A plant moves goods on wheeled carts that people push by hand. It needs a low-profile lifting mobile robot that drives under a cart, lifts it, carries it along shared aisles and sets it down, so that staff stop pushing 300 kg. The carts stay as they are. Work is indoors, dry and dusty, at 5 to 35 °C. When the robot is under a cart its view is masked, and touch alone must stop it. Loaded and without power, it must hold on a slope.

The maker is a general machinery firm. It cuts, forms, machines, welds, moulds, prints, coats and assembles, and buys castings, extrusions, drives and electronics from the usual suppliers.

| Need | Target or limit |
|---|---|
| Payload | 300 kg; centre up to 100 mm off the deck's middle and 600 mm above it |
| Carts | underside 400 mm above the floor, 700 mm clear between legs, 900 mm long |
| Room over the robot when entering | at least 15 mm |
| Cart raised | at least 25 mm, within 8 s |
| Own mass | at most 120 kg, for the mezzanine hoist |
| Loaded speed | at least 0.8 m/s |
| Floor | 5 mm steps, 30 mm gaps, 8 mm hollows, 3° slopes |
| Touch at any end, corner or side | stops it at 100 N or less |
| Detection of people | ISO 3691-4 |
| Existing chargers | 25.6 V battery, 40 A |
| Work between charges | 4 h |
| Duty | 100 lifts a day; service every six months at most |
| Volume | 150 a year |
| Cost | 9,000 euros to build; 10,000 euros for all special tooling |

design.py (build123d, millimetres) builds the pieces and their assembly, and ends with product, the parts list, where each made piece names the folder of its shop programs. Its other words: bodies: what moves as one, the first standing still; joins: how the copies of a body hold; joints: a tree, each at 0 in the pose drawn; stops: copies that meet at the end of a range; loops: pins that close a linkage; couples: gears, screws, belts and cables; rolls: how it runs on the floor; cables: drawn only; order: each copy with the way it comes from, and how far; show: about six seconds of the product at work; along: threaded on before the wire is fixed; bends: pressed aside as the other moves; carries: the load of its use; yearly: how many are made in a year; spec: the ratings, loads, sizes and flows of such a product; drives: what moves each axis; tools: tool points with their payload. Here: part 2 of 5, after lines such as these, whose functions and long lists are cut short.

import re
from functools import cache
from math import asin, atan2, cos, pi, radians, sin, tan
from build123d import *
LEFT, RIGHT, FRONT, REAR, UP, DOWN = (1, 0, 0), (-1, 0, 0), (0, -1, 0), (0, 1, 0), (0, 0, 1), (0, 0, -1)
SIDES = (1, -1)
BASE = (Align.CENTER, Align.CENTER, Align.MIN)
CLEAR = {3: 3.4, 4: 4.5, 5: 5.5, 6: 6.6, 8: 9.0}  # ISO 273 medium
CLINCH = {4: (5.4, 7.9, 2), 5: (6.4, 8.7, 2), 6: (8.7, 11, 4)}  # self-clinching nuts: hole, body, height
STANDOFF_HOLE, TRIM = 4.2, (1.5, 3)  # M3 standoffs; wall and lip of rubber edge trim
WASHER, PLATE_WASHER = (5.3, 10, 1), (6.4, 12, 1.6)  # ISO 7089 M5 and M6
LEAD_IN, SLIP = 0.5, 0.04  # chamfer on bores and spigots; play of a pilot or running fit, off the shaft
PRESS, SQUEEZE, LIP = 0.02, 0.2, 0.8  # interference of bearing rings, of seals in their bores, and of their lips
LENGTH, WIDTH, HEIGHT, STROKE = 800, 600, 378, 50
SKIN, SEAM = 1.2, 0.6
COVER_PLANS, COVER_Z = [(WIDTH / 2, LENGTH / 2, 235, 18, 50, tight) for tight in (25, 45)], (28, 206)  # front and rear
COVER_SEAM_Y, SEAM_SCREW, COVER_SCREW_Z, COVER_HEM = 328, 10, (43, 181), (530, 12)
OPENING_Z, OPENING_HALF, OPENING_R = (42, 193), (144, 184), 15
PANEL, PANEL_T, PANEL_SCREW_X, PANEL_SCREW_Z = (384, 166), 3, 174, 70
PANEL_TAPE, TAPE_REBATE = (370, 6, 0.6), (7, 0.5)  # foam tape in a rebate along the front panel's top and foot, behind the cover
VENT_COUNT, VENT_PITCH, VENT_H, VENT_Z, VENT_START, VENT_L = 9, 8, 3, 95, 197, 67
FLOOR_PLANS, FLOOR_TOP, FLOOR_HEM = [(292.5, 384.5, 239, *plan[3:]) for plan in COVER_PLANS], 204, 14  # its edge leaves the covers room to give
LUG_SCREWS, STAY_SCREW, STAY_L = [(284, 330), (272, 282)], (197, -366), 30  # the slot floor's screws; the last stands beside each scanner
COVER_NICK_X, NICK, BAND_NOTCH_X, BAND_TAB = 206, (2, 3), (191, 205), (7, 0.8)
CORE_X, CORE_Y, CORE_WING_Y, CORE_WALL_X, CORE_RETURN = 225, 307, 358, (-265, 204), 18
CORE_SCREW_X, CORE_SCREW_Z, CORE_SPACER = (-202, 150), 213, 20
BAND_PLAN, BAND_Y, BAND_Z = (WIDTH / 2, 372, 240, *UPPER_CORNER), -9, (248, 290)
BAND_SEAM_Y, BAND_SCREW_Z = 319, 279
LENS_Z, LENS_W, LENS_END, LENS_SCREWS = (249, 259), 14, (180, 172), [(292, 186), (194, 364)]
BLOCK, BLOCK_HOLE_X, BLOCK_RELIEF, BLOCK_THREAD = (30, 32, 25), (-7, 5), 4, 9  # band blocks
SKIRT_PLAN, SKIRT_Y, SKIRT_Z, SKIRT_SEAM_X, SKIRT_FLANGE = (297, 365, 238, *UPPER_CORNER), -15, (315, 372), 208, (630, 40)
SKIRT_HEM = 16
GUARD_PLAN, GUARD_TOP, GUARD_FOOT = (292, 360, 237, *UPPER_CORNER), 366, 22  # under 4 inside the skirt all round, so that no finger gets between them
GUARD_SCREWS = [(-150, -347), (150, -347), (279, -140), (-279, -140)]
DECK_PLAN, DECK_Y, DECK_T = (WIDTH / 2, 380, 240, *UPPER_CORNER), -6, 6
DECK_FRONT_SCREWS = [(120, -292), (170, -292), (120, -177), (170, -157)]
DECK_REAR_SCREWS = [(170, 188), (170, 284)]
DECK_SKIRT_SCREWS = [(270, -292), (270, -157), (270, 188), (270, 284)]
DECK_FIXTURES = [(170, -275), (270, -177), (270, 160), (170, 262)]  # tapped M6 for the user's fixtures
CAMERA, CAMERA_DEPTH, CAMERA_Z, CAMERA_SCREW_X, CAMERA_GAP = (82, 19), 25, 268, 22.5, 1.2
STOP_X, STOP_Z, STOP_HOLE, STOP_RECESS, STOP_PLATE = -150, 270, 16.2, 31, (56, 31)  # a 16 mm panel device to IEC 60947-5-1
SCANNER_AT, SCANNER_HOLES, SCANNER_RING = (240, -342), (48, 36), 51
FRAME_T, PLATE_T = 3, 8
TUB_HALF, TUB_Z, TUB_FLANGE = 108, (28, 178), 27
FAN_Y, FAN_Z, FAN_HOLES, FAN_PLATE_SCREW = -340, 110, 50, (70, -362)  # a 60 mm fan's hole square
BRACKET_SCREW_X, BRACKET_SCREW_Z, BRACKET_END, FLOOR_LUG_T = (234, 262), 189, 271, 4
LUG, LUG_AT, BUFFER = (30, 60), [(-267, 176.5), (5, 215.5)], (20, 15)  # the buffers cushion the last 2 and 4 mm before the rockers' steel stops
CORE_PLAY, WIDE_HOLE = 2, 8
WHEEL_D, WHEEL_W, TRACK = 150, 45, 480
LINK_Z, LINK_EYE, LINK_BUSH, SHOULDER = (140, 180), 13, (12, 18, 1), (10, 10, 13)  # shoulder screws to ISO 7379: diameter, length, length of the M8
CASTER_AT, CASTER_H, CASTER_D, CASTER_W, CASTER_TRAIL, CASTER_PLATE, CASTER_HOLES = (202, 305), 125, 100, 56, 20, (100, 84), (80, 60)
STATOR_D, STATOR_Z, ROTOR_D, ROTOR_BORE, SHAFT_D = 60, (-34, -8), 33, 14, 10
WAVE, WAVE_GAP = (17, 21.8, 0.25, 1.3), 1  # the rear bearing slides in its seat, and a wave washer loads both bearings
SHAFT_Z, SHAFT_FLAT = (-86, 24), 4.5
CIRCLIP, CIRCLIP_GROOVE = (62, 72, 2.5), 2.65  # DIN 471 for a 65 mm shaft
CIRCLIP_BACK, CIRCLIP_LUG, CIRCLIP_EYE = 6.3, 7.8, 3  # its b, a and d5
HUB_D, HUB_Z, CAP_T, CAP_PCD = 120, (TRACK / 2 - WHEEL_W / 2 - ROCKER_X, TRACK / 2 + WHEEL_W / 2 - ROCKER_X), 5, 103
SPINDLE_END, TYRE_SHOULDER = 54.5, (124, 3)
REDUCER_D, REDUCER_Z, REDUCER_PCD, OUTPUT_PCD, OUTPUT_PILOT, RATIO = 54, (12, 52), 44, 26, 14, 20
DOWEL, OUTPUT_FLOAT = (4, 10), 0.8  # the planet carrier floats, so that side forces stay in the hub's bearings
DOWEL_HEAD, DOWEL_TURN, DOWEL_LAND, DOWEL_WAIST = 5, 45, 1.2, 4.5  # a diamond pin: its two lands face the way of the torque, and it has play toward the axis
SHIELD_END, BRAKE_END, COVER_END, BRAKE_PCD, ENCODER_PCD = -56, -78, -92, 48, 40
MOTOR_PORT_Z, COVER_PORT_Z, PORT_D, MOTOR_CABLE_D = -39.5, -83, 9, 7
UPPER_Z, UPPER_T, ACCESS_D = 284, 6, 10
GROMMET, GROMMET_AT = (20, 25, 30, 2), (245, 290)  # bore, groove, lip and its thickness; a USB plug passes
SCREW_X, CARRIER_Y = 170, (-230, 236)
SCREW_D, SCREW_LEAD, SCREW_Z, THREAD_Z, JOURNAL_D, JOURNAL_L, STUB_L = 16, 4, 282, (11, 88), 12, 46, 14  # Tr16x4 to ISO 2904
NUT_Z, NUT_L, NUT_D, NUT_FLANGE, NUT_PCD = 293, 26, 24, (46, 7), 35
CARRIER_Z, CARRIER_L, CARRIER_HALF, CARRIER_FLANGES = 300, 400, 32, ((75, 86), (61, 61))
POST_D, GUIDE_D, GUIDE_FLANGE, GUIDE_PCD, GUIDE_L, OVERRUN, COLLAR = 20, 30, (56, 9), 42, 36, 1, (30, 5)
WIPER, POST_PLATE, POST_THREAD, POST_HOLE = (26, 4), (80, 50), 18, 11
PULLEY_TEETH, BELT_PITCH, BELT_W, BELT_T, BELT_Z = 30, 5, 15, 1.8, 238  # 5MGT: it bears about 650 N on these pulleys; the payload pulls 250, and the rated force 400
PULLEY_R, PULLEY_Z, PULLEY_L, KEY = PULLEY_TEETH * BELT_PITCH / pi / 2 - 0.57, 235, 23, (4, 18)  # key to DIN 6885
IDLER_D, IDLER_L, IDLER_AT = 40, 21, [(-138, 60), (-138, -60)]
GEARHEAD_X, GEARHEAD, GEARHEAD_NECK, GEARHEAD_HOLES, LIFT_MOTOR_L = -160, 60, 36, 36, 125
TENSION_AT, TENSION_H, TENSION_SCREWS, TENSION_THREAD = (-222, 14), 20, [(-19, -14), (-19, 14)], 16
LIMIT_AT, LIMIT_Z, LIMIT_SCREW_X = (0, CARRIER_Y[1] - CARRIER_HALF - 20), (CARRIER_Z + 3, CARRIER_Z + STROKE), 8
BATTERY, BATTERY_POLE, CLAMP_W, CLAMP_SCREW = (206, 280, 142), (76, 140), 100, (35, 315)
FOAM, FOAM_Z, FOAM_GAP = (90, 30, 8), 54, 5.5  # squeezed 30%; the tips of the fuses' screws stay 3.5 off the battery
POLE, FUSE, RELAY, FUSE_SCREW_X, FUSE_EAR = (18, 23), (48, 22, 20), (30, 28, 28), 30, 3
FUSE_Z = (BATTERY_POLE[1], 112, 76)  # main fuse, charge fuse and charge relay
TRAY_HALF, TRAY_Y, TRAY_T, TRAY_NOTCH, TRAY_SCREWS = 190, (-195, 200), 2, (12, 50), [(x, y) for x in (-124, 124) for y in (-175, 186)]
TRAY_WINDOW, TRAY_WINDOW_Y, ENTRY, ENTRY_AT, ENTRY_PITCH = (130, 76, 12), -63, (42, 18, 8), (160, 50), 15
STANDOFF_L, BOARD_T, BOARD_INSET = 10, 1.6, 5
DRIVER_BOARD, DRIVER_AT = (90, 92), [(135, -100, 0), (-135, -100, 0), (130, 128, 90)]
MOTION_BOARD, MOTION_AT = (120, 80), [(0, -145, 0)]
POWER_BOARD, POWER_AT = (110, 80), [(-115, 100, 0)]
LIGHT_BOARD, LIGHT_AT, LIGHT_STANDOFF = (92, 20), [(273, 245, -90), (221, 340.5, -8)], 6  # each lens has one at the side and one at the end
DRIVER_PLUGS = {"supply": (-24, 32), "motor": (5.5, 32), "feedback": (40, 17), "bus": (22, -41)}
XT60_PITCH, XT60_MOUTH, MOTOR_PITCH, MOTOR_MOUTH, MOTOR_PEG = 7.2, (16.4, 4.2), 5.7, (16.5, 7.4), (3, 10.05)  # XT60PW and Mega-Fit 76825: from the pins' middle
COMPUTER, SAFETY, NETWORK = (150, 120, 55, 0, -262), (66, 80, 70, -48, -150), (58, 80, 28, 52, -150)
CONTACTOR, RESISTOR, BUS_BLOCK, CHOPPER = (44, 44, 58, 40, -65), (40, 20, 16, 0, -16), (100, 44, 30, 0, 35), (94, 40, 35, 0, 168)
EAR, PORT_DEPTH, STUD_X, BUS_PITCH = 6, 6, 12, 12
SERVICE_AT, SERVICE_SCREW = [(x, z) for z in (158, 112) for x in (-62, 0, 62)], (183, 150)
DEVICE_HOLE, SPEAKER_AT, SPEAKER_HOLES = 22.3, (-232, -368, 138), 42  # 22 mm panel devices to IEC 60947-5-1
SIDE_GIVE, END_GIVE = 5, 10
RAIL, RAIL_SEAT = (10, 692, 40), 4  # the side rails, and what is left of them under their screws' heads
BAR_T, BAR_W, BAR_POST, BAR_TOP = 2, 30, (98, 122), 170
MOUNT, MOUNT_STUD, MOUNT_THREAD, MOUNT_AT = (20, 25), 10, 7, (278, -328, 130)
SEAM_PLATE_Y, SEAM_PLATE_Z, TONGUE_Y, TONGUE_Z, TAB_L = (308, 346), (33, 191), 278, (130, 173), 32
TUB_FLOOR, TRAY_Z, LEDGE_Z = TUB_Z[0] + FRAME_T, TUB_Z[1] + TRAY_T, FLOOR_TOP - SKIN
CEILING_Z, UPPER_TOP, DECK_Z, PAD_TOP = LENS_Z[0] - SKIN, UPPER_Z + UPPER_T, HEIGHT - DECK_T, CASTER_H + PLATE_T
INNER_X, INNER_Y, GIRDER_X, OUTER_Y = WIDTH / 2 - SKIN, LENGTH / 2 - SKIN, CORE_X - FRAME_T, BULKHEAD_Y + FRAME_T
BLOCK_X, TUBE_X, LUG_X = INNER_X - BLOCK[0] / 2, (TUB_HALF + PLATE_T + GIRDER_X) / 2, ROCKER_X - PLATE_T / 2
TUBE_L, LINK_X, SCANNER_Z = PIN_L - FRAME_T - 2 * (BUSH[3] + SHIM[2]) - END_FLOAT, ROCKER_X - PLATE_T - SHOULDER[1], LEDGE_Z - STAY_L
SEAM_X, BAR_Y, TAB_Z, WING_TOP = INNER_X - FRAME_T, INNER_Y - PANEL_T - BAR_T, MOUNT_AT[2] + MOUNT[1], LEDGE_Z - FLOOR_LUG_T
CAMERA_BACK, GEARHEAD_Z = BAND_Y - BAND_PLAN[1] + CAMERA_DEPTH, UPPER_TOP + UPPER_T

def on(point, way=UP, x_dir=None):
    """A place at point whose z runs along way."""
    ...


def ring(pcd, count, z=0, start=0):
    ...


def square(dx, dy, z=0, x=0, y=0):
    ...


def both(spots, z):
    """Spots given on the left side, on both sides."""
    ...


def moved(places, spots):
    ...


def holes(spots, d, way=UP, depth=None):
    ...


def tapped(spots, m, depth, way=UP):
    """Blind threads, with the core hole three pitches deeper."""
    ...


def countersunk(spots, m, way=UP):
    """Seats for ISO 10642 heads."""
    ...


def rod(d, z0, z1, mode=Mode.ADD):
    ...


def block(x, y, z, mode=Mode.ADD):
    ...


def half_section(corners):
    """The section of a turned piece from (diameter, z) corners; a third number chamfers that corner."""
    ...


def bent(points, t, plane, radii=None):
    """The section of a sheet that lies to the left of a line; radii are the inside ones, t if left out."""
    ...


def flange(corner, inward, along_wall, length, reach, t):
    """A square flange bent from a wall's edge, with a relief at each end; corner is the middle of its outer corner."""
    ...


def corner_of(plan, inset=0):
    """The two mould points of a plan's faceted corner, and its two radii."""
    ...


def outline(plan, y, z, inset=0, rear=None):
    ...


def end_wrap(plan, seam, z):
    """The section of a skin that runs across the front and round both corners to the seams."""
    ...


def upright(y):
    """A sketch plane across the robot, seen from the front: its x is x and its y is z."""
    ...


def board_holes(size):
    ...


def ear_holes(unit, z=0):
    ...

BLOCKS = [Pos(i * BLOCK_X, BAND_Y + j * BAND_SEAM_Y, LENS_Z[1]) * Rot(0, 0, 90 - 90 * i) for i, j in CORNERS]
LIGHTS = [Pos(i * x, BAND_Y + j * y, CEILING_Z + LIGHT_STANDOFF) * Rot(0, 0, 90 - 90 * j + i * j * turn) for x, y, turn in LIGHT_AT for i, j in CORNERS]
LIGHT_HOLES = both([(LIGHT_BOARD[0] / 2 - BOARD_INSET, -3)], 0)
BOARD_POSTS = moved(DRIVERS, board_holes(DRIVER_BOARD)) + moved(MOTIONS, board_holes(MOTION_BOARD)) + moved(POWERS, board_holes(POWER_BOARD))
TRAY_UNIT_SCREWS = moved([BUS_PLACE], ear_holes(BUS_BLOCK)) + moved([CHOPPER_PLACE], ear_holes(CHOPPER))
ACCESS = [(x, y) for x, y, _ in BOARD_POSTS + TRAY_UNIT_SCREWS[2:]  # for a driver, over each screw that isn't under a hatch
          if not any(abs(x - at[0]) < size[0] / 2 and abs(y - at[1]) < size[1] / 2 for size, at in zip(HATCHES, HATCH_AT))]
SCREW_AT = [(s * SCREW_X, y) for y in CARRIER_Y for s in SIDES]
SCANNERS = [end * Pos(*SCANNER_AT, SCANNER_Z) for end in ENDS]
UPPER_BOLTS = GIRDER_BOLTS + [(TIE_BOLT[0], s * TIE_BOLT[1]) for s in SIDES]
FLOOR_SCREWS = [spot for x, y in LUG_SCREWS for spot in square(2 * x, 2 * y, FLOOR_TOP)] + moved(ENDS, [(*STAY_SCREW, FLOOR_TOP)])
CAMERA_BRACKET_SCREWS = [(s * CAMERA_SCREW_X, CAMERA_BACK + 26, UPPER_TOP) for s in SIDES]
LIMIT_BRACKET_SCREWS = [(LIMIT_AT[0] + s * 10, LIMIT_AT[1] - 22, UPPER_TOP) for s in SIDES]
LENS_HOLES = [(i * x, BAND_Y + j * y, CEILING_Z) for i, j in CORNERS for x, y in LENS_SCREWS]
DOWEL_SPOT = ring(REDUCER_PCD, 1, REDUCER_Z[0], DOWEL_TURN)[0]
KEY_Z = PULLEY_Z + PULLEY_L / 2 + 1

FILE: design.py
def carrier(index, deck_screws):
    """A hat beam on two lift nuts and one guide post, each with room to centre. They are tightened while an open template with the deck's holes holds both beams,
    so the deck then fits without straining the guides."""
    (front, rear), top = CARRIER_FLANGES[index], DECK_Z - CARRIER_Z - FRAME_T
    on_flange = lambda spots: [(x, y - CARRIER_Y[index], top) for x, y, *_ in spots if CARRIER_HALF < abs(y - CARRIER_Y[index]) < max(front, rear) and abs(x) < CARRIER_L / 2]
    with BuildPart() as beam:
        hat = [(-front, top), (-CARRIER_HALF, top), (-CARRIER_HALF, 0), (CARRIER_HALF, 0), (CARRIER_HALF, top), (rear, top)]
        extrude(bent(hat, FRAME_T, Plane.YZ), CARRIER_L / 2, both=True)
        with BuildSketch():
            with Locations(*both([(SCREW_X, 0)], 0)):
                Circle(NUT_D / 2 + 0.75)
                SlotCenterToCenter(NUT_PCD, 6.2)
        extrude(amount=FRAME_T, mode=Mode.SUBTRACT)
        holes([(0, 0, 0)], POST_HOLE)
        holes(on_flange(both(deck_screws, 0)), CLINCH[6][0], depth=5)
        holes(on_flange(both(UPPER_BOLTS, 0)), PLATE_WASHER[1] + 2, depth=5)  # for the tie bolts and their washers
        if index == 0:  # its wide flanges lie under two fixture holes, and over two of the motion board's screws
            holes(on_flange(both(DECK_FIXTURES, 0)), WIDE_HOLE, depth=5)
            holes(on_flange(ACCESS), ACCESS_D, depth=5)
    return beam.part


@cache
def make_front_carrier():
    return carrier(0, DECK_FRONT_SCREWS)


@cache
def make_rear_carrier():
    return carrier(1, DECK_REAR_SCREWS)


@cache
def make_limit_bracket():
    """Both switches sense the rear beam's lower edge, from 2 mm away; the slots set them to the ends of the stroke.
    The lower one comes on as the beam arrives, and the upper one goes off when the beam has passed it."""
    with BuildPart() as bracket:
        extrude(bent([(-32, 0), (0, 0), (0, LIMIT_Z[1] + 9 - UPPER_TOP)], 2, Plane.YZ), 18, both=True)
        holes([(x - LIMIT_AT[0], y - LIMIT_AT[1], 0) for x, y, _ in LIMIT_BRACKET_SCREWS], CLEAR[4])
        with BuildSketch(Plane.XZ):
            with Locations(*[(s * LIMIT_SCREW_X, z - UPPER_TOP) for s in SIDES for z in LIMIT_Z]):
                SlotCenterToCenter(5, CLEAR[3], rotation=90)
        extrude(amount=2, mode=Mode.SUBTRACT)
    return bracket.part


# ======================================================================== deck and skin
@cache
def make_deck():  # its edges are broken by hand
    with BuildPart() as deck:
        extrude(outline(DECK_PLAN, DECK_Y, 0), DECK_T, dir=UP)
        countersunk(both(DECK_FRONT_SCREWS + DECK_REAR_SCREWS + DECK_SKIRT_SCREWS, DECK_T), 6)
        holes(both(DECK_FIXTURES, 0), 6)
    return deck.part


@cache
def make_skirt():
    """Rear and sides in one strip, which ends at the two seams in the front."""
    a, b, soft, tight = corner_of(SKIRT_PLAN)
    half = [(a[0], -a[1]), (b[0], -b[1]), b, a, (SKIRT_SEAM_X, a[1])]
    line = [(s * x, SKIRT_Y - y) for s in SIDES for x, y in half[::-s]]
    with BuildPart() as skirt:
        extrude(bent(line, SKIN, Plane.XY.offset(SKIRT_Z[0]), [r - SKIN for r in (soft, tight, tight, soft)] * 2), SKIRT_Z[1] - SKIRT_Z[0] - 0.8, dir=UP)
        flange((0, SKIRT_Y + a[1], SKIRT_Z[1]), FRONT, DOWN, 2 * SKIRT_SEAM_X, SKIRT_HEM, SKIN)
        for s in SIDES:
            flange((s * b[0], SKIRT_Y, SKIRT_Z[1]), (-s, 0, 0), DOWN, *SKIRT_FLANGE, SKIN)
        holes(both(DECK_SKIRT_SCREWS, DECK_Z), CLINCH[6][0], depth=5)
        holes(both([spot for spot in DECK_FIXTURES if spot[0] > SCREW_X], DECK_Z), WIDE_HOLE, depth=5)  # the fixtures' screws pass
    return skirt.part


@cache
def make_skirt_end():  # closes the skirt at the front
    with BuildPart() as end:
        extrude(bent([(SKIRT_HEM, SKIRT_Z[1]), (0, SKIRT_Z[1]), (0, SKIRT_Z[0])], SKIN, Plane.YZ), SKIRT_SEAM_X, both=True)
    return end.part


@cache
def make_guard():
    """Half of the fixed wall that the raised skirt still overlaps by 1."""
    w, l = GUARD_PLAN[:2]
    with BuildPart() as guard:
        extrude(end_wrap(GUARD_PLAN, 0, UPPER_TOP), GUARD_TOP - UPPER_TOP, dir=UP)
        flange((0, -l, UPPER_TOP), REAR, UP, 424, GUARD_FOOT, SKIN)
        for s in SIDES:
            flange((s * w, GUARD_SCREWS[2][1], UPPER_TOP), (-s, 0, 0), UP, 220, GUARD_FOOT, SKIN)
        holes([(x, y, UPPER_TOP) for x, y in GUARD_SCREWS], 5.5, depth=5)
    return guard.part


def end_band(camera):
    with BuildPart() as band:
        extrude(end_wrap(BAND_PLAN, BAND_SEAM_Y, BAND_Z[0]), BAND_Z[1] - BAND_Z[0], dir=UP)
        for s in SIDES:
            block((s * LENS_END[0], s * (LENS_END[0] - BAND_TAB[0])), (-BAND_PLAN[1], SKIN - BAND_PLAN[1]), (BAND_Z[0] - BAND_TAB[1], BAND_Z[0]))
            block((s * LENS_END[0], s * WIDTH), (-LENGTH, 0), (0, LENS_Z[1] + 0.1), Mode.SUBTRACT)
            block([s * x for x in BAND_NOTCH_X], (-LENGTH, 0), (0, LENS_Z[1] + 1), Mode.SUBTRACT)
        holes([(0, -BAND_SEAM_Y - SEAM_SCREW, BAND_SCREW_Z)], CLEAR[4], LEFT)
        holes([(STOP_X, -BAND_PLAN[1], STOP_Z)], STOP_RECESS, FRONT, 5)
        if camera:
            with BuildSketch(upright(-BAND_PLAN[1])):
                with Locations((0, CAMERA_Z)):
                    SlotOverall(CAMERA[0] + 2 * CAMERA_GAP, CAMERA[1] + 2 * CAMERA_GAP)
            extrude(amount=5, both=True, mode=Mode.SUBTRACT)
    return band.part


@cache
def make_front_band():
    return end_band(camera=True)


@cache
def make_rear_band():
    return end_band(camera=False)  # with the second stop button


@cache
def make_stop_plate():
    """Lies behind the band, and holds the stop button in its recess."""
    with BuildPart() as plate:
        with BuildSketch():
            with Locations((0, UPPER_Z - STOP_Z - 0.5)):
                RectangleRounded(*STOP_PLATE, 3, align=(Align.CENTER, Align.MAX))
            Circle(STOP_HOLE / 2, mode=Mode.SUBTRACT)
        extrude(amount=-SKIN)
    return plate.part


@cache
def make_side_band():
    end, notch, tab, tip = BAND_SEAM_Y - SEAM / 2, LENS_Z[1] + 0.1, LENS_END[1] - BAND_TAB[0], BAND_Z[0] - BAND_TAB[1]
    half = [(tab, BAND_Z[0]), (tab, tip), (LENS_END[1], tip), (LENS_END[1], notch), (end, notch), (end, BAND_Z[1])]
    with BuildPart() as band:
        with BuildSketch(Plane.YZ.offset(INNER_X)):
            Polygon(*half, *[(-y, z) for y, z in half[::-1]])
        extrude(amount=SKIN)
        holes([(INNER_X, s * (BAND_SEAM_Y - SEAM_SCREW), BAND_SCREW_Z) for s in SIDES], CLEAR[4], LEFT, 5)
    return band.part


@cache
def make_lens():
    """An opal diffuser round one corner, lit from behind on both legs; turned over, it fits the neighbouring corners."""
    thick, post = LENS_Z[1] - LENS_Z[0], (BLOCK_X + BLOCK_HOLE_X[0], BAND_SEAM_Y)
    with BuildPart() as lens:
        extrude(outline(BAND_PLAN, 0, 0), thick / 2, both=True)
        extrude(outline(BAND_PLAN, 0, 0, LENS_W), thick / 2, both=True, mode=Mode.SUBTRACT)
        block((LENS_END[0] + 0.2, WIDTH), (LENS_END[1] + 0.2, LENGTH), (-thick, thick), Mode.INTERSECT)
        with BuildSketch():
            with Locations((post[0] + 5, post[1])):
                SlotCenterToCenter(10, 20)
        extrude(amount=thick / 2, both=True)
        holes([(*post, 0)], CLEAR[4])
        holes([(x, y, 0) for x, y in LENS_SCREWS], 4)
    return lens.part


BLOCK_MOUTHS = [(BLOCK[0] / 2, s * SEAM_SCREW, BAND_SCREW_Z - LENS_Z[1]) for s in SIDES]


@cache
def make_band_block():
    """The threads for the band's screws begin behind a relief, so that these have a length to stretch over."""
    with BuildPart() as part:
        Box(*BLOCK, align=BASE)
        holes([(x, 0, 0) for x in BLOCK_HOLE_X], 4)
        tapped(BLOCK_MOUTHS, 4, BLOCK_RELIEF + BLOCK_THREAD, LEFT)
        holes(BLOCK_MOUTHS, CLEAR[4], LEFT, BLOCK_RELIEF)
    return part.part


def core_opening(z, left_end):
    """The hole by which the slot's floor and ceiling pass over the core."""
    with BuildSketch(Plane.XY.offset(z)) as opening:
        Rectangle(2 * (CORE_X + CORE_PLAY), 2 * (OUTER_Y + CORE_PLAY))
        for x, rear in ((CORE_X - FRAME_T / 2, left_end), (FRAME_T / 2 - CORE_X, CORE_Y)):
            with Locations((x, (rear - CORE_Y) / 2)):
                Rectangle(FRAME_T + 2 * CORE_PLAY, rear + CORE_Y + 2 * CORE_PLAY)
    return opening.sketch


@cache
def make_slot_floor():
    w, l = FLOOR_PLANS[0][:2]
    with BuildPart() as floor:
        extrude(outline(FLOOR_PLANS[0], 0, LEDGE_Z, rear=FLOOR_PLANS[1]), SKIN, dir=UP)
        extrude(core_opening(LEDGE_Z, CORE_WING_Y), SKIN, mode=Mode.SUBTRACT)
        for s in SIDES:  # stiffening hems
            flange((s * w, 0, FLOOR_TOP), DOWN, (-s, 0, 0), 540, FLOOR_HEM, SKIN)
            flange((0, s * l, FLOOR_TOP), DOWN, (0, -s, 0), 380, FLOOR_HEM, SKIN)
        holes(moved(SCANNERS, [(0, 0, FLOOR_TOP - SCANNER_Z)]), SCANNER_RING + 2, depth=5)
        holes(FLOOR_SCREWS, CLEAR[5], depth=5)
    return floor.part


@cache
def make_slot_ceiling():
    inset = SKIN + 0.4
    with BuildPart() as ceiling:
        extrude(outline(BAND_PLAN, BAND_Y, CEILING_Z, inset), SKIN, dir=UP)
        extrude(core_opening(CEILING_Z, CORE_Y), SKIN, mode=Mode.SUBTRACT)
        for s in SIDES:
            flange((s * (BAND_PLAN[0] - inset), BAND_Y, CEILING_Z), UP, (-s, 0, 0), 2 * LENS_END[1] - 10, FLOOR_HEM, SKIN)
        holes(LENS_HOLES + moved(BLOCKS, [(BLOCK_HOLE_X[0], 0, 0)]), CLEAR[4], depth=15)
        holes(moved(LIGHTS, LIGHT_HOLES), STANDOFF_HOLE, depth=15)
    return ceiling.part


CORE_WALL_Y = OUTER_Y + CORE_SPACER + SKIN


def core_wall(start):
    back = CORE_RETURN - CORE_WALL_Y
    with BuildPart() as wall:
        line = [(start, back), (start, -CORE_WALL_Y), (CORE_WALL_X[1], -CORE_WALL_Y), (CORE_WALL_X[1], back)]
        extrude(bent(line, SKIN, Plane.XY.offset(FLOOR_TOP)), CEILING_Z - FLOOR_TOP, dir=UP)
        holes([(x, -CORE_WALL_Y, CORE_SCREW_Z) for x in CORE_SCREW_X], CLEAR[4], FRONT, 5)
    return wall.part


@cache
def make_front_core_wall():
    return core_wall(CORE_WALL_X[0])


@cache
def make_rear_core_wall():
    return core_wall(1 - GIRDER_X)


def end_cover(plan, screws, nicks=()):
    """An end of the bumper ring."""
    (start, front), _, _, _ = corner_of(plan)
    facet, run, rows = radians(plan[3]), VENT_START + VENT_L - start, [VENT_Z + k * VENT_PITCH for k in range(VENT_COUNT)]
    on_facet = Plane(origin=(-start, -front, 0), x_dir=(cos(facet), -sin(facet), 0), z_dir=(-sin(facet), -cos(facet), 0))
    with BuildPart() as cover:
        extrude(end_wrap(plan, COVER_SEAM_Y, COVER_Z[0]), COVER_Z[1] - COVER_Z[0], dir=UP)
        with BuildSketch(upright(-front)) as opening:
            Polygon((-OPENING_HALF[0], OPENING_Z[0]), (OPENING_HALF[0], OPENING_Z[0]), (OPENING_HALF[1], OPENING_Z[1]), (-OPENING_HALF[1], OPENING_Z[1]))
            fillet(opening.vertices(), OPENING_R)
            for x in nicks:
                with Locations((x, COVER_Z[0])):
                    Rectangle(NICK[0], 2 * NICK[1])
            with Locations(*[(-VENT_START, z) for z in rows]):
                SlotOverall(start - VENT_START + 4, VENT_H, align=(Align.MAX, Align.CENTER))
        extrude(amount=5, both=True, mode=Mode.SUBTRACT)
        with BuildSketch(on_facet):
            with Locations(*[(-run, z) for z in rows]):
                SlotOverall(run + 4, VENT_H, align=(Align.MIN, Align.CENTER))
        extrude(amount=5, both=True, mode=Mode.SUBTRACT)
        holes([(0, -COVER_SEAM_Y - SEAM_SCREW, z) for z in COVER_SCREW_Z], CLEAR[4], LEFT)
        holes([(x, -front, z) for x, z in screws], CLEAR[4], FRONT, 5)
    return cover.part


PANEL_SCREWS, SERVICE_SCREWS = [[(s * x, z) for s in SIDES] for x, z in ((PANEL_SCREW_X, PANEL_SCREW_Z), SERVICE_SCREW)]


@cache
def make_front_cover():
    return end_cover(COVER_PLANS[0], PANEL_SCREWS, [s * COVER_NICK_X for s in SIDES])


@cache
def make_rear_cover():
    return end_cover(COVER_PLANS[1], PANEL_SCREWS + SERVICE_SCREWS)


@cache
def make_side_cover():
    end = COVER_SEAM_Y - SEAM / 2
    with BuildPart() as cover:
        block((INNER_X, WIDTH / 2), (-end, end), COVER_Z)
        flange((WIDTH / 2, 0, COVER_Z[0]), RIGHT, UP, *COVER_HEM, SKIN)
        holes([(INNER_X, s * (COVER_SEAM_Y - SEAM_SCREW), z) for s in SIDES for z in COVER_SCREW_Z], CLEAR[4], LEFT, 5)
    return cover.part


@cache
def make_side_rail():
    """Stiffens a side of the bumper ring, and stands further out from band and deck than the ring gives."""
    spots = [(RAIL[0], e * COVER_SEAM_Y + s * SEAM_SCREW, 0) for e in SIDES for s in SIDES]
    with BuildPart() as rail:
        Box(*RAIL, align=(Align.MIN, Align.CENTER, Align.CENTER))
        fillet(rail.edges().group_by(Axis.X)[-1], 3)
        holes(spots, CLEAR[4], LEFT)
        holes(spots, 9, LEFT, RAIL[0] - RAIL_SEAT)
    return rail.part


TAPE_SPOTS = [(0, (sum(OPENING_Z) + s * (PANEL[1] - TAPE_REBATE[0])) / 2, -TAPE_REBATE[1]) for s in SIDES]


def panel(screws, devices):
    with BuildPart() as sheet:
        with BuildSketch():
            with Locations((0, sum(OPENING_Z) / 2)):
                RectangleRounded(*PANEL, 8)
            with Locations(*screws):
                Circle(CLEAR[4] / 2, mode=Mode.SUBTRACT)
            for spot in devices:
                with Locations(spot):
                    Circle(DEVICE_HOLE / 2, mode=Mode.SUBTRACT)
        extrude(amount=-PANEL_T)
    return sheet.part


@cache
def make_front_panel():
    """The tape in its rebates gives when the acrylic grows more than the steel cover."""
    with BuildPart() as sheet:
        add(panel(PANEL_SCREWS, []))
        with Locations(*TAPE_SPOTS):
            Box(PANEL[0], *TAPE_REBATE, align=BASE, mode=Mode.SUBTRACT)
    return sheet.part


@cache
def make_service_panel():
    return panel(PANEL_SCREWS + SERVICE_SCREWS, SERVICE_AT)


@cache
def make_bumper_bar():
    """Lies behind the panel. Its two posts press the four contact switches, and land on the ends of the tub's walls."""
    with BuildPart() as bar:
        with BuildSketch():
            RectangleRounded(PANEL[0], BAR_W, 5)
            with Locations(*both([(sum(BAR_POST) / 2, -BAR_W / 2)], 0)):
                RectangleRounded(BAR_POST[1] - BAR_POST[0], BAR_TOP - PANEL_SCREW_Z + BAR_W / 2, 5, align=(Align.CENTER, Align.MIN))
        extrude(amount=-BAR_T)
        holes(both([(PANEL_SCREW_X, 0)], 0), CLINCH[4][0])
    return bar.part


SEAM_SCREWS = [(s * SEAM_SCREW - COVER_SEAM_Y, z) for s in SIDES for z in COVER_SCREW_Z]


def seam_plate():
    """Joins an end cover to a side cover, drawn at the front left. Its tab stands on a rubber mount and lands on the wing's face;
    its tongue presses the side's contact switch and lands on the wing's end."""
    (near, far), (low, high), edge = SEAM_PLATE_Y, SEAM_PLATE_Z, OUTER_Y + END_GIVE
    corners = [(near, low), (far, low), (far, high), (TONGUE_Y + high - TONGUE_Z[1], high), (TONGUE_Y, TONGUE_Z[1]), (TONGUE_Y, TONGUE_Z[0]), (near, TONGUE_Z[0] - near + TONGUE_Y)]
    with BuildPart() as plate:
        with BuildSketch(Plane.YZ.offset(SEAM_X)):
            Polygon(*[(-y, z) for y, z in corners])
        extrude(amount=FRAME_T)
        block((SEAM_X, INNER_X), (FRAME_T - edge, -far), (TAB_Z - TAB_L, TAB_Z), Mode.SUBTRACT)
        flange((INNER_X, -(edge + far) / 2, TAB_Z), RIGHT, UP, far - edge, TAB_L, FRAME_T)
        holes([(*MOUNT_AT[:2], TAB_Z)], CLINCH[6][0], depth=5)
        holes([(INNER_X, *spot) for spot in SEAM_SCREWS], CLINCH[4][0], LEFT, 5)
    return plate.part


@cache
def make_left_seam_plate():  # at the front left and the rear right
    return seam_plate()


@cache
def make_right_seam_plate():
    return mirror(seam_plate(), Plane.YZ)


# ======================================================================== brackets, tray and boards
@cache
def make_scanner_bracket():
    """Also carries a stay of the slot floor."""
    low, reach, start = SCANNER_Z - FRAME_T, STAY_SCREW[1] - 8, STAY_SCREW[0] - 10
    with BuildPart() as bracket:
        extrude(bent([(reach, low), (-OUTER_Y, low), (-OUTER_Y, WING_TOP - 1)], FRAME_T, Plane.YZ.offset(start)), BRACKET_END - start, dir=LEFT)
        holes([(*STAY_SCREW, SCANNER_Z)], CLINCH[4][0], depth=5)
        fillet(bracket.edges().filter_by(Axis.Z).group_by(Axis.Y)[0], 8)
        holes(square(*SCANNER_HOLES, SCANNER_Z, *SCANNER_AT), CLEAR[3], depth=5)
        holes([(bx, -OUTER_Y, BRACKET_SCREW_Z) for bx in BRACKET_SCREW_X], CLINCH[5][0], FRONT, 5)
    return bracket.part


@cache
def make_speaker_bracket():
    x, y, z = SPEAKER_AT
    with BuildPart() as bracket:
        line = [(y, z - 28), (y, SCANNER_Z), (-OUTER_Y, SCANNER_Z), (-OUTER_Y, WING_TOP - 1)]
        extrude(bent(line, FRAME_T, Plane.YZ.offset(-BRACKET_END)), 70, dir=LEFT)
        holes([SPEAKER_AT], 44, FRONT, 5)
        holes([(x + dx, y, z + dz) for dx, dz, _ in square(SPEAKER_HOLES, SPEAKER_HOLES)], 3, FRONT, 5)
        holes([(-bx, -OUTER_Y, BRACKET_SCREW_Z) for bx in BRACKET_SCREW_X], CLINCH[5][0], FRONT, 5)
    return bracket.part

@cache
def make_camera_bracket():
    with BuildPart() as bracket:
        extrude(bent([(CAMERA_BACK + 34, UPPER_Z), (CAMERA_BACK, UPPER_Z), (CAMERA_BACK, CAMERA_Z - 9)], 2, Plane.YZ), 32, both=True)
        holes(CAMERA_BRACKET_SCREWS, CLINCH[4][0], depth=10)
        holes(both([(CAMERA_SCREW_X, CAMERA_BACK)], CAMERA_Z), CLEAR[3], FRONT, 5)
        with BuildSketch(upright(CAMERA_BACK)):  # for the body of a USB-C plug, 12.35 x 6.5
            with Locations((0, CAMERA_Z)):
                RectangleRounded(18, 10, 3)
        extrude(amount=5, both=True, mode=Mode.SUBTRACT)
    return bracket.part


@cache
def make_fan_plate():
    """Comes off with the fan, so that the computer slides out at the front."""
    with BuildPart() as plate:
        line = [(FAN_PLATE_SCREW[1] - 10, TUB_FLOOR), (FAN_Y + FRAME_T, TUB_FLOOR), (FAN_Y + FRAME_T, FAN_Z + 45)]
        extrude(bent(line, FRAME_T, Plane.YZ), TUB_HALF - 3 * FRAME_T, both=True)
        holes([(0, FAN_Y, FAN_Z)], 54, FRONT, 5)
        holes([(x, FAN_Y, FAN_Z + z) for x, z, _ in square(FAN_HOLES, FAN_HOLES)], CLINCH[4][0], FRONT, 5)
        holes(both([FAN_PLATE_SCREW], TUB_FLOOR), CLEAR[4], depth=5)
    return plate.part


BATTERY_Y = FRAME_T, FRAME_T + BATTERY[1]
CLAMP_Y = BATTERY_Y[1] + FOAM_GAP


@cache
def make_battery_clamp():
    """Slides up to the battery until its foam is squeezed; without it, the battery slides out at the rear."""
    top = TUB_FLOOR + BATTERY[2] + 1
    with BuildPart() as clamp:
        extrude(bent([(CLAMP_Y - 32, top), (CLAMP_Y, top), (CLAMP_Y, TUB_FLOOR), (CLAMP_SCREW[1] + 14, TUB_FLOOR)], FRAME_T, Plane.YZ), CLAMP_W / 2, both=True)
        with BuildSketch(Plane.XY.offset(TUB_FLOOR)):
            with Locations(*both([CLAMP_SCREW], 0)):
                SlotCenterToCenter(5, CLEAR[5], rotation=90)
        extrude(amount=FRAME_T, mode=Mode.SUBTRACT)
        holes([spot for z in FUSE_Z for spot in both([(FUSE_SCREW_X, CLAMP_Y)], z)], CLINCH[4][0], REAR, 5)
    return clamp.part


@cache
def make_tray():
    low = TUB_Z[1]
    with BuildPart() as tray:
        line = [(TRAY_Y[0], low + 14), (TRAY_Y[0], low), (TRAY_Y[1], low), (TRAY_Y[1], low + 14)]
        extrude(bent(line, TRAY_T, Plane.YZ), TRAY_HALF, both=True)
        with BuildSketch(Plane.XY.offset(low)):
            with Locations((0, TRAY_WINDOW_Y)):
                RectangleRounded(*TRAY_WINDOW)
            with Locations(*both([ENTRY_AT], 0)):
                RectangleRounded(*ENTRY)
            with Locations(*both([(TRAY_HALF, 0)], 0)):  # for the rockers' links
                RectangleRounded(2 * TRAY_NOTCH[0], TRAY_NOTCH[1], 5)
        extrude(amount=TRAY_T, mode=Mode.SUBTRACT)
        holes([(x, y, low) for x, y in TRAY_SCREWS], CLEAR[4], depth=5)
        holes(BOARD_POSTS, STANDOFF_HOLE)
        holes(TRAY_UNIT_SCREWS, CLINCH[4][0])
    return tray.part


def board(size, spots, pegs=()):
    with BuildPart() as bare:
        with BuildSketch():
            Rectangle(*size)
        extrude(amount=BOARD_T)
        holes(spots, 3.2)
        if pegs:
            holes(pegs, MOTOR_PEG[0])
    return bare.part


@cache
def make_driver_board():
    x, y = DRIVER_PLUGS["motor"]
    return board(DRIVER_BOARD, board_holes(DRIVER_BOARD), [(x + s * MOTOR_PITCH, y + MOTOR_PEG[1], 0) for s in SIDES])  # the motor socket's pegs


@cache
def make_motion_board():
    return board(MOTION_BOARD, board_holes(MOTION_BOARD))


@cache
def make_power_board():
    return board(POWER_BOARD, board_holes(POWER_BOARD))


@cache
def make_light_board():
    return board(LIGHT_BOARD, LIGHT_HOLES)


# ======================================================================== standard parts
def hexagon(across, z0, z1, mode=Mode.ADD):
    with BuildSketch(Plane.XY.offset(z0)) as section:
        RegularPolygon(across / 2, 6, major_radius=False)
    extrude(section.sketch, z1 - z0, mode=mode)


@cache
def make_cap_screw(m, length):  # ISO 4762
    head, key = {3: (5.5, 2.5), 4: (7, 3), 5: (8.5, 4), 6: (10, 5), 8: (13, 6)}[m]
    with BuildPart() as screw:
        revolve(half_section([(0, -length), (m, -length, 0.1 * m), (m, 0), (head, 0), (head, m, 0.1 * m), (0, m)]))
        hexagon(key, 0.45 * m, m, Mode.SUBTRACT)
    return screw.part


@cache
def make_button_screw(m, length):  # ISO 7380
    head, high, key = {3: (5.7, 1.65, 2), 4: (7.6, 2.2, 2.5)}[m]
    with BuildPart() as screw:
        with BuildSketch(Plane.XZ):
            with BuildLine():
                Polyline((0.4 * m, high), (0, high), (0, -length), (0.4 * m, -length), (m / 2, 0.1 * m - length), (m / 2, 0), (head / 2, 0), (head / 2, 0.15 * high))
                RadiusArc((head / 2, 0.15 * high), (0.4 * m, high), -m)
            make_face()
        revolve()
        hexagon(key, 0.4 * high, high, Mode.SUBTRACT)
    return screw.part


@cache
def make_flat_screw(m, length):  # ISO 10642
    with BuildPart() as screw:
        revolve(half_section([(0, -length), (m, -length, 0.1 * m), (m, -0.62 * m), (2.24 * m, 0), (0, 0)]))
        hexagon({4: 2.5, 5: 3, 6: 4}[m], -0.42 * m, 0, Mode.SUBTRACT)
    return screw.part


@cache
def make_set_screw(m, length):  # ISO 4026
    with BuildPart() as screw:
        revolve(half_section([(0, -length), (m, -length, 0.2 * m), (m, 0, 0.1 * m), (0, 0)]))
        hexagon(m / 2, -0.6 * m, 0, Mode.SUBTRACT)
    return screw.part


@cache
def make_shoulder_screw():  # ISO 7379
    d, length, tip = SHOULDER[0] - SLIP, SHOULDER[1], sum(SHOULDER[1:])
    with BuildPart() as screw:
        revolve(half_section([(0, -tip), (8, -tip, 0.8), (8, -length), (d, -length, 0.3), (d, 0), (16, 0), (16, 7, 0.8), (0, 7)]))
        hexagon(5, 3, 7, Mode.SUBTRACT)
    return screw.part


@cache
def make_dowel():
    """A round shank below z = 0, pressed in up to the shoulder of the diamond head, whose lands lie along y."""
    shank, d, half = DOWEL[0] + PRESS, DOWEL_HEAD, DOWEL[1] / 2
    with BuildPart() as dowel:
        revolve(half_section([(0, -half), (shank, -half, 0.4), (shank, 0), (d - SLIP, 0), (d - SLIP, half, 0.4), (0, half)]))
        with BuildSketch():
            Circle(d)
            Polygon(*[(s * x / 2, s * y / 2) for s in SIDES for x, y in ((DOWEL_LAND, -d), (DOWEL_WAIST, 0), (DOWEL_LAND, d))], mode=Mode.SUBTRACT)
        extrude(amount=half, mode=Mode.SUBTRACT)
    return dowel.part


@cache
def make_wave_washer():
    bore, outer, thick, high = WAVE
    crests = [(k * outer / 4, (high - thick) / 2 * (-1) ** k) for k in range(-3, 4)]
    with BuildPart() as washer:
        with BuildSketch(Plane.XZ):
            with BuildLine():
                faces = [Spline(*[(x, z + s * thick / 2) for x, z in crests], tangents=[(1, 0)] * len(crests)) for s in SIDES]
                for end in (0, 1):
                    Line(faces[0] @ end, faces[1] @ end)
            make_face()
        extrude(amount=outer, both=True)
        rod(outer, -high, high, Mode.INTERSECT)
        Hole(bore / 2)
    return washer.part


@cache
def make_nut(m, across, high, collar=0):
    with BuildPart() as nut:
        hexagon(across, 0, high)
        if collar:
            rod(across - 1, high, high + collar)
        Hole(m / 2)
    return nut.part


@cache
def make_sleeve(bore, outer, width):
    with BuildPart() as sleeve:
        rod(outer, 0, width)
        Hole(bore / 2)
    return sleeve.part


def make_inner_ring(bore, outer, width):
    return make_sleeve(bore, bore + 0.32 * (outer - bore), width)


def make_outer_ring(bore, outer, width):
    """With the balls and seals."""
    return make_sleeve(bore + 0.32 * (outer - bore) + 0.6, outer, width)


@cache
def make_clinch_nut(m):
    shank, body, high = CLINCH[m]
    with BuildPart() as nut:
        revolve(half_section([(m, -0.9), (shank, -0.9), (shank, 0), (body, 0), (body, high), (m, high)]))
    return nut.part


@cache
def make_hex_spacer(length):
    with BuildPart() as spacer:
        hexagon(7, 0, length)
        rod(4, -6, 0)
        rod(4, length - 10, length, Mode.SUBTRACT)
    return spacer.part


@cache
def make_key():
    with BuildPart() as key:
        with BuildSketch(Plane.YZ.offset(JOURNAL_D / 2 - 2.5)):
            SlotOverall(KEY[1], KEY[0], rotation=90)
        extrude(amount=KEY[0])
    return key.part


@cache
def make_circlip():
    bore, outer, thick = CIRCLIP
    with BuildPart() as clip:
        with BuildSketch():
            Circle(bore / 2 + CIRCLIP_LUG)
            Rectangle(18, outer, align=(Align.CENTER, Align.MIN), mode=Mode.INTERSECT)
            with Locations((0, (outer - bore) / 2 - CIRCLIP_BACK)):
                Circle(outer / 2)
        extrude(amount=thick)
        Hole(bore / 2)
        block((-2, 2), (0, outer), (0, thick), Mode.SUBTRACT)
        holes(both([(5.5, (bore + CIRCLIP_LUG) / 2)], 0), CIRCLIP_EYE)
    return clip.part


@cache
def make_lip_seal(bore, outer, width):
    with BuildPart() as seal:
        revolve(half_section([(outer + SQUEEZE, 0), (outer + SQUEEZE, width), (outer - 2, width), (outer - 2, 1.5), (bore + 3, 1.5), (bore + 2, width - 1), (bore - LIP, width - 1),
                              (bore - LIP, width - 2), (bore + 1, 0)]))
    return seal.part


@cache
def make_wiper():
    with BuildPart() as wiper:
        revolve(half_section([(POST_D + 0.6, 0), (WIPER[0] + SQUEEZE, 0), (WIPER[0] + SQUEEZE, WIPER[1]), (POST_D - LIP, WIPER[1])]))
    return wiper.part


@cache
def make_flanged_bush(bore, outer, length, rim, thick):
    seat = outer + 2 * PRESS
    with BuildPart() as bush:
        revolve(half_section([(bore, -length), (seat, -length, LEAD_IN), (seat, 0), (rim, 0), (rim, thick), (bore, thick, LEAD_IN)]))
    return bush.part


@cache
def make_buffer():
    with BuildPart() as buffer:
        rod(BUFFER[0], 0, BUFFER[1])
        rod(6, -PLATE_T, 0)
    return buffer.part


@cache
def make_rubber_mount():
    with BuildPart() as mount:
        rod(MOUNT[0], 0, MOUNT[1])
        rod(6, MOUNT[1], MOUNT[1] + MOUNT_STUD)
        rod(6, 0, MOUNT_THREAD, Mode.SUBTRACT)
    return mount.part


@cache
def make_grommet():
    bore, groove, lip, thick = GROMMET
    with BuildPart() as grommet:
        revolve(half_section([(bore, -thick, 0.5), (lip, -thick, 1), (lip, 0), (groove, 0), (groove, UPPER_T), (lip, UPPER_T), (lip, UPPER_T + thick, 1), (bore, UPPER_T + thick, 0.5)]))
    return grommet.part


def lipped_plug(opening, t, thick, lip):
    """Fills an opening (width, length, corner radius) in a sheet that stands on z = 0, with a lip on each face."""
    width, length, radius = opening
    for z, high, grow in ((-thick, thick, lip), (0, t, 0), (t, thick, lip)):
        with BuildSketch(Plane.XY.offset(z)) as layer:
            RectangleRounded(width + 2 * grow, length + 2 * grow, radius + grow)
        extrude(layer.sketch, high)


@cache
def make_trim(opening, t):
    (width, length, radius), wall = opening, TRIM[0]
    with BuildPart() as trim:
        lipped_plug(opening, t, *TRIM)
        with BuildSketch():
            RectangleRounded(width - 2 * wall, length - 2 * wall, radius - wall)
        extrude(amount=t + wall, both=True, mode=Mode.SUBTRACT)
    return trim.part


@cache
def make_cable_entry():
    """Grips a wheel's two cables, so that the rocker doesn't work on their plugs. Its slits are left out"""
    with BuildPart() as entry:
        lipped_plug(ENTRY, TRAY_T, 3, 2)
        holes(both([(ENTRY_PITCH / 2, 0)], 0), MOTOR_CABLE_D)
    return entry.part


@cache
def make_foam(size):
    with BuildPart() as pad:
        Box(*size, align=BASE)
    return pad.part


# ======================================================================== bought drive parts
def d_bore(z0, z1):
    """A bore that fits the rotor shaft's flat."""
    with BuildSketch(Plane.XY.offset(z0)) as section:
        Circle((SHAFT_D + SLIP) / 2)
        with Locations((0, SHAFT_FLAT + 0.02)):
            Rectangle(SHAFT_D, 2, align=(Align.CENTER, Align.MIN), mode=Mode.SUBTRACT)
    extrude(section.sketch, z1 - z0, mode=Mode.SUBTRACT)


@cache
def make_stator():
    low, high = STATOR_Z
    with BuildPart() as stator:
        revolve(half_section([(37, low - 7), (55, low - 7, 1), (55, low), (STATOR_D - SLIP, low), (STATOR_D - SLIP, high), (55, high), (55, high + 5, 1), (37, high + 5),
                              (37, high), (ROTOR_D + 1, high), (ROTOR_D + 1, low), (37, low)]))
    return stator.part


@cache
def make_reducer_case():
    with BuildPart() as case:
        rod(REDUCER_D - SLIP, *REDUCER_Z)
        rod(17, *REDUCER_Z, Mode.SUBTRACT)
        rod(36.4, 26, REDUCER_Z[1], Mode.SUBTRACT)
        holes(ring(REDUCER_PCD, 4, REDUCER_Z[0]), 4, depth=9)
        holes([DOWEL_SPOT], DOWEL_HEAD + 0.02, depth=DOWEL[1] / 2 + 0.3)  # its floor keeps the pin in
    return case.part


@cache
def make_reducer_input():
    with BuildPart() as sun:
        rod(16.6, REDUCER_Z[0] + 0.5, 26)
        rod(12, 26, 34)
        d_bore(REDUCER_Z[0], 25)
    return sun.part


@cache
def make_reducer_output():
    with BuildPart() as output:
        rod(36, 26 + OUTPUT_FLOAT, HUB_Z[1])
        rod(12.4, 26, 34 + OUTPUT_FLOAT, Mode.SUBTRACT)
        rod(OUTPUT_PILOT - SLIP, HUB_Z[1], HUB_Z[1] + 3)
        holes(ring(OUTPUT_PCD, 4, HUB_Z[1]), 5, depth=13)
    return output.part


@cache
def make_brake_body():
    with BuildPart() as body:
        rod(56, BRAKE_END, SHIELD_END)
        rod(16, BRAKE_END, SHIELD_END, Mode.SUBTRACT)
        rod(41, SHIELD_END - 9, SHIELD_END - 3, Mode.SUBTRACT)
        holes(ring(BRAKE_PCD, 3, BRAKE_END, 30), CLEAR[3])
        holes(ring(ENCODER_PCD, 2, BRAKE_END), 3, depth=7)
    return body.part


@cache
def make_brake_disc():
    with BuildPart() as disc:
        rod(40, SHIELD_END - 8.8, SHIELD_END - 3.2)
        rod(15, SHIELD_END - 14, SHIELD_END - 3.2)
        d_bore(BRAKE_END, SHIELD_END)
    return disc.part


@cache
def make_encoder_case():
    with BuildPart() as case:
        rod(33, BRAKE_END - 9, BRAKE_END)
        with BuildSketch(Plane.XY.offset(BRAKE_END)):
            SlotCenterToCenter(ENCODER_PCD, 7)
        extrude(amount=-3)
        rod(26, BRAKE_END - 7, BRAKE_END - 2, Mode.SUBTRACT)
        holes([(0, 0, BRAKE_END)], 12)
        holes(ring(ENCODER_PCD, 2, BRAKE_END), CLEAR[3])
    return case.part


@cache
def make_encoder_disc():
    with BuildPart() as disc:
        rod(25, BRAKE_END - 6.8, BRAKE_END - 2.2)
        d_bore(BRAKE_END - 9, BRAKE_END)
    return disc.part


@cache
def make_tyre():
    with BuildPart() as tyre:
        rod(WHEEL_D, *HUB_Z)
        fillet(tyre.edges().filter_by(GeomType.CIRCLE), 4)
        rod(HUB_D + SLIP, *HUB_Z, Mode.SUBTRACT)
        rod(TYRE_SHOULDER[0] + 1, HUB_Z[0], HUB_Z[0] + TYRE_SHOULDER[1], Mode.SUBTRACT)
    return tyre.part


@cache
def make_caster_plate():
    with BuildPart() as plate:
        with BuildSketch(Plane.XY.offset(CASTER_H)):
            RectangleRounded(*CASTER_PLATE, 8)
        extrude(amount=-5)
        rod(64, CASTER_H - 11, CASTER_H - 5)
        revolve(half_section([(0, CASTER_H - 19), (30, CASTER_H - 19), (30, CASTER_H - 16), (16, CASTER_H - 16), (16, CASTER_H - 11), (0, CASTER_H - 11)]))
        holes(square(*CASTER_HOLES, CASTER_H), CLEAR[8])
    return plate.part


@cache
def make_caster_fork():
    with BuildPart() as fork:
        with BuildSketch(Plane.YZ):
            Polygon((-26, CASTER_H - 21), (CASTER_TRAIL - 14, CASTER_D / 2 - 6), (CASTER_TRAIL + 15, CASTER_D / 2), (28, CASTER_H - 21))
            with Locations((CASTER_TRAIL, CASTER_D / 2)):
                Circle(16)
                Circle(6.05, mode=Mode.SUBTRACT)
        extrude(amount=5.9, both=True)
        rod(66, CASTER_H - 22, CASTER_H - 11.05)
        rod(16.1, CASTER_H - 19, CASTER_H, Mode.SUBTRACT)
        rod(30.4, CASTER_H - 19.2, CASTER_H - 15.95, Mode.SUBTRACT)
    return fork.part


@cache
def make_caster_wheels():
    side = CASTER_W / 2
    half = [(12, 6), (CASTER_D, 6, 2), (CASTER_D, side, 2), (CASTER_D - 20, side), (CASTER_D - 24, side - 4), (30, side - 4), (26, side), (0, side)]
    with BuildPart() as wheels:
        revolve(half_section(half + [(d, -z, *c) for d, z, *c in half[::-1]]))
    return wheels.part


@cache
def make_pulley():
    teeth = BELT_Z - PULLEY_Z - 1, BELT_Z - PULLEY_Z + BELT_W + 1
    with BuildPart() as pulley:
        with BuildSketch(Plane.XY.offset(teeth[0])):
            Circle(PULLEY_R)
            with PolarLocations(PULLEY_R - 0.6, PULLEY_TEETH):
                Circle(1.55, mode=Mode.SUBTRACT)
        extrude(amount=teeth[1] - teeth[0])
        for z in (teeth[0] - 1, teeth[1]):
            rod(2 * PULLEY_R + 7, z, z + 1)
        rod(17, 0, PULLEY_L)
        Hole((JOURNAL_D + SLIP) / 2)
        block((0, JOURNAL_D / 2 + 1.8), (-KEY[0] / 2 - 0.01, KEY[0] / 2 + 0.01), (0, PULLEY_L), Mode.SUBTRACT)
    return pulley.part


@cache
def make_idler_roller():
    with BuildPart() as roller:
        revolve(half_section([(14.1, 1), (IDLER_D, 1, LEAD_IN), (IDLER_D, IDLER_L - 1, LEAD_IN), (14.1, IDLER_L - 1), (14.1, 15.05), (18.1, 15.05), (18.1, 5.95), (14.1, 5.95)]))
    return roller.part


@cache
def make_idler_sleeve():
    with BuildPart() as sleeve:
        rod(14, 0, IDLER_L)
        rod(18, 6, 15)
        Hole(4.05)
    return sleeve.part


def belt_loop(shift):
    """The belt's face round its seven wheels, shifted outward from its middle. The idlers bear on its back."""
    pulley, idler = PULLEY_R + BELT_T / 2, -IDLER_D / 2 - BELT_T / 2
    wheels = [(SCREW_AT[0], pulley), (SCREW_AT[2], pulley), (SCREW_AT[3], pulley), (IDLER_AT[0], idler), ((GEARHEAD_X, 0), pulley), (IDLER_AT[1], idler), (SCREW_AT[1], pulley)]
    runs = []
    for (a, ra), (b, rb) in zip(wheels, wheels[1:] + wheels[:1]):
        span = Vector(b) - Vector(a)
        angle = atan2(span.Y, span.X) + asin((ra - rb) / span.length)
        out = Vector(sin(angle), -cos(angle))
        runs.append((Vector(a) + out * (ra + shift), Vector(b) + out * (rb + shift)))
    with BuildSketch() as loop:
        with BuildLine():
            for (start, end), (following, _) in zip(runs, runs[1:] + runs[:1]):
                Line(start, end)
                TangentArc(end, following, tangent=end - start)
        make_face()
    return loop.sketch


@cache
def make_belt():  # its teeth are left out
    with BuildPart() as belt:
        extrude(belt_loop(BELT_T / 2), BELT_W, dir=UP)
        extrude(belt_loop(-BELT_T / 2), BELT_W, dir=UP, mode=Mode.SUBTRACT)
    return belt.part


LIFT_MOTOR_SCREWS = square(48, 48)
GEARHEAD_FACE = [(GEARHEAD / 2, y, GEARHEAD / 2 + z) for y, z, _ in LIFT_MOTOR_SCREWS]
GEARHEAD_BACK = (-GEARHEAD / 2, TENSION_AT[1], TENSION_H - UPPER_T)


@cache
def make_gearhead_case():
    half = GEARHEAD / 2
    with BuildPart() as case:
        Box(GEARHEAD, GEARHEAD, GEARHEAD, align=BASE)
        rod(GEARHEAD_NECK, PULLEY_Z + PULLEY_L + 3 - GEARHEAD_Z, 0)
        rod(16.1, -GEARHEAD, half + 10, Mode.SUBTRACT)
        rod(24.1, 3.95, 14.05, Mode.SUBTRACT)
        holes([(half, 0, half)], 16.2, LEFT, half)
        holes(square(GEARHEAD_HOLES, GEARHEAD_HOLES), 5, depth=9)
        holes(GEARHEAD_FACE, 4, LEFT, 9)
        holes([GEARHEAD_BACK], 5, RIGHT, TENSION_THREAD)
    return case.part


@cache
def make_gearhead_output():
    low = PULLEY_Z - GEARHEAD_Z
    with BuildPart() as shaft:
        rod(16, low + PULLEY_L, GEARHEAD / 2 + 9.9)
        rod(24, 4, 14)
        rod(JOURNAL_D, low + 0.5, low + PULLEY_L)
        rod(4, low, low + 10.5, Mode.SUBTRACT)  # centre hole to DIN 332
        with BuildSketch(Plane.YZ.offset(JOURNAL_D / 2 - 2.5)):
            with Locations((0, KEY_Z - GEARHEAD_Z)):
                SlotOverall(KEY[1], KEY[0], rotation=90)
        extrude(amount=KEY[0], mode=Mode.SUBTRACT)
    return shaft.part


@cache
def make_gearhead_input():
    with BuildPart() as pinion:
        rod(16, -21.5, -0.5)
        d_bore(-19, 0)
    return pinion.part


@cache
def make_lift_motor():
    with BuildPart() as case:
        with BuildSketch():
            RectangleRounded(GEARHEAD - 1, GEARHEAD - 1, 4)
        extrude(amount=6)
        rod(GEARHEAD - 3, 6, LIFT_MOTOR_L - 20)  # stator and brake
        rod(48, LIFT_MOTOR_L - 20, LIFT_MOTOR_L)  # encoder
        rod(SHAFT_D + 0.1, 0, 15, Mode.SUBTRACT)
        rod(30.6, 14.9, 65.1, Mode.SUBTRACT)
        holes(LIFT_MOTOR_SCREWS, CLEAR[4], depth=6)
    return case.part


@cache
def make_lift_rotor():
    with BuildPart() as rotor:
        rod(SHAFT_D, -18, 15)
        block((-SHAFT_D, SHAFT_D), (SHAFT_FLAT, SHAFT_D), (-18, 0), Mode.SUBTRACT)
        rod(30, 15, 65)
    return rotor.part


# ======================================================================== bought sensors and electrics
@cache
def make_scanner():
    with BuildPart() as body:
        with BuildSketch():
            RectangleRounded(65, 65, 10)
        extrude(amount=26)
        with BuildSketch(Plane.XY.offset(26)):
            Circle(SCANNER_RING / 2)
            with PolarLocations(SCANNER_RING / 2, 48):
                Rectangle(2, 1.2, mode=Mode.SUBTRACT)
        extrude(amount=12)
        holes(square(*SCANNER_HOLES), 3, depth=7)
    return body.part


@cache
def make_scanner_dome():
    with BuildPart() as dome:
        Sphere(21.5, arc_size1=0, align=BASE)
    return dome.part


CAMERA_LENSES = [(-13, 15), (31, 7)]  # x and diameter


@cache
def make_camera():
    with BuildPart() as body:
        with BuildSketch():
            SlotOverall(*CAMERA)
        extrude(amount=CAMERA_DEPTH + 1)
        with BuildSketch(Plane.XY.offset(CAMERA_DEPTH)):
            SlotOverall(CAMERA[0] - 2, CAMERA[1] - 2)
        extrude(amount=1, mode=Mode.SUBTRACT)
        holes(both([(CAMERA_SCREW_X, 0)], 0), 3, depth=6)
    return body.part


@cache
def make_camera_face():
    with BuildPart() as face:
        with BuildSketch(Plane.XY.offset(CAMERA_DEPTH)):
            SlotOverall(CAMERA[0] - 2, CAMERA[1] - 2)
        extrude(amount=1)
        for x, d in CAMERA_LENSES:
            with Locations((x, 0, CAMERA_DEPTH + 0.3)):
                Cone(d / 4, d / 2, 0.7, align=BASE, mode=Mode.SUBTRACT)
    return face.part


@cache
def make_stop_body():
    with BuildPart() as body:
        revolve(half_section([(0, -28), (15, -28), (15, -12), (16, -12), (16, 0), (27, 0), (27, 5, 0.5), (0, 5)]))
    return body.part


@cache
def make_stop_head():
    with BuildPart() as head:
        revolve(half_section([(0, 5), (26, 5), (26, 9), (29, 9), (29, 18), (0, 19)]))
        fillet(head.edges().filter_by(GeomType.CIRCLE).sort_by(Axis.Z)[-1], 5)
    return head.part


@cache
def make_panel_device(kind):
    with BuildPart() as device:
        revolve(half_section([(0, -34), (20, -34), (20, -14), (22, -14), (22, 0), (29, 0), (29, 1.1, LEAD_IN), (0, 1.1)]))
        if kind == "switch":  # a sunk turning bar
            rod(20, -8, 2, Mode.SUBTRACT)
            block((-2, 2), (-9, 9), (-8, 1))
        elif kind == "button":
            rod(17, -3, 2, Mode.SUBTRACT)
            rod(16, -3, 0.5)
        elif kind == "usb":  # the shell of a USB Type-A plug, 12 x 4.5
            block((-6.25, 6.25), (-2.55, 2.55), (-9, 2), Mode.SUBTRACT)
        else:
            holes(ring(12, kind), 16 / (kind + 1), depth=10)
    return device.part


def eared_box(unit):
    width, length, high = unit[:3]
    with BuildSketch() as foot:
        RectangleRounded(width + 4 * EAR - 2, min(length, 24), 3)
    extrude(foot.sketch, 3)
    Box(width, length, high, align=BASE)
    holes(ear_holes(unit), CLEAR[4])


def ports(unit, count, rows=1, pitch=30):
    """The floors of the sockets in a unit's top, along its rear edge."""
    width, length, high = unit[:3]
    return [((k - (count - 1) / 2) * width / count, length / 2 - 10 - pitch * row, high - PORT_DEPTH) for row in range(rows) for k in range(count)]


COMPUTER_PORTS, SAFETY_PORTS, NETWORK_PORTS = ports(COMPUTER, 7), ports(SAFETY, 4, 4, 20), ports(NETWORK, 2, 2)
BUS_ENTRIES = [on(((k - 3.5) * BUS_PITCH, s * (BUS_BLOCK[1] / 2 - PORT_DEPTH), 14), (0, s, 0)) for s in SIDES for k in range(8)]  # a clamp for each wire


def boxed_unit(unit, sockets, fins=0):
    width, length, high = unit[:3]
    with BuildPart() as box:
        eared_box(unit)
        with Locations(*sockets):
            Box(12, 9, PORT_DEPTH, align=BASE, mode=Mode.SUBTRACT)
        if fins:
            with Locations((0, -20, high)), GridLocations(width / (fins + 1), 0, fins, 1):
                Box(width / (fins + 1) - 3, length, 24, mode=Mode.SUBTRACT)
    return box.part


@cache
def make_computer():
    return boxed_unit(COMPUTER, COMPUTER_PORTS, fins=13)


@cache
def make_safety_controller():
    return boxed_unit(SAFETY, SAFETY_PORTS)


@cache
def make_network_switch():
    return boxed_unit(NETWORK, NETWORK_PORTS)


@cache
def make_brake_chopper():
    return boxed_unit(CHOPPER, ports(CHOPPER, 2), fins=9)


@cache
def make_precharge_resistor():
    with BuildPart() as resistor:
        eared_box(RESISTOR)
    return resistor.part
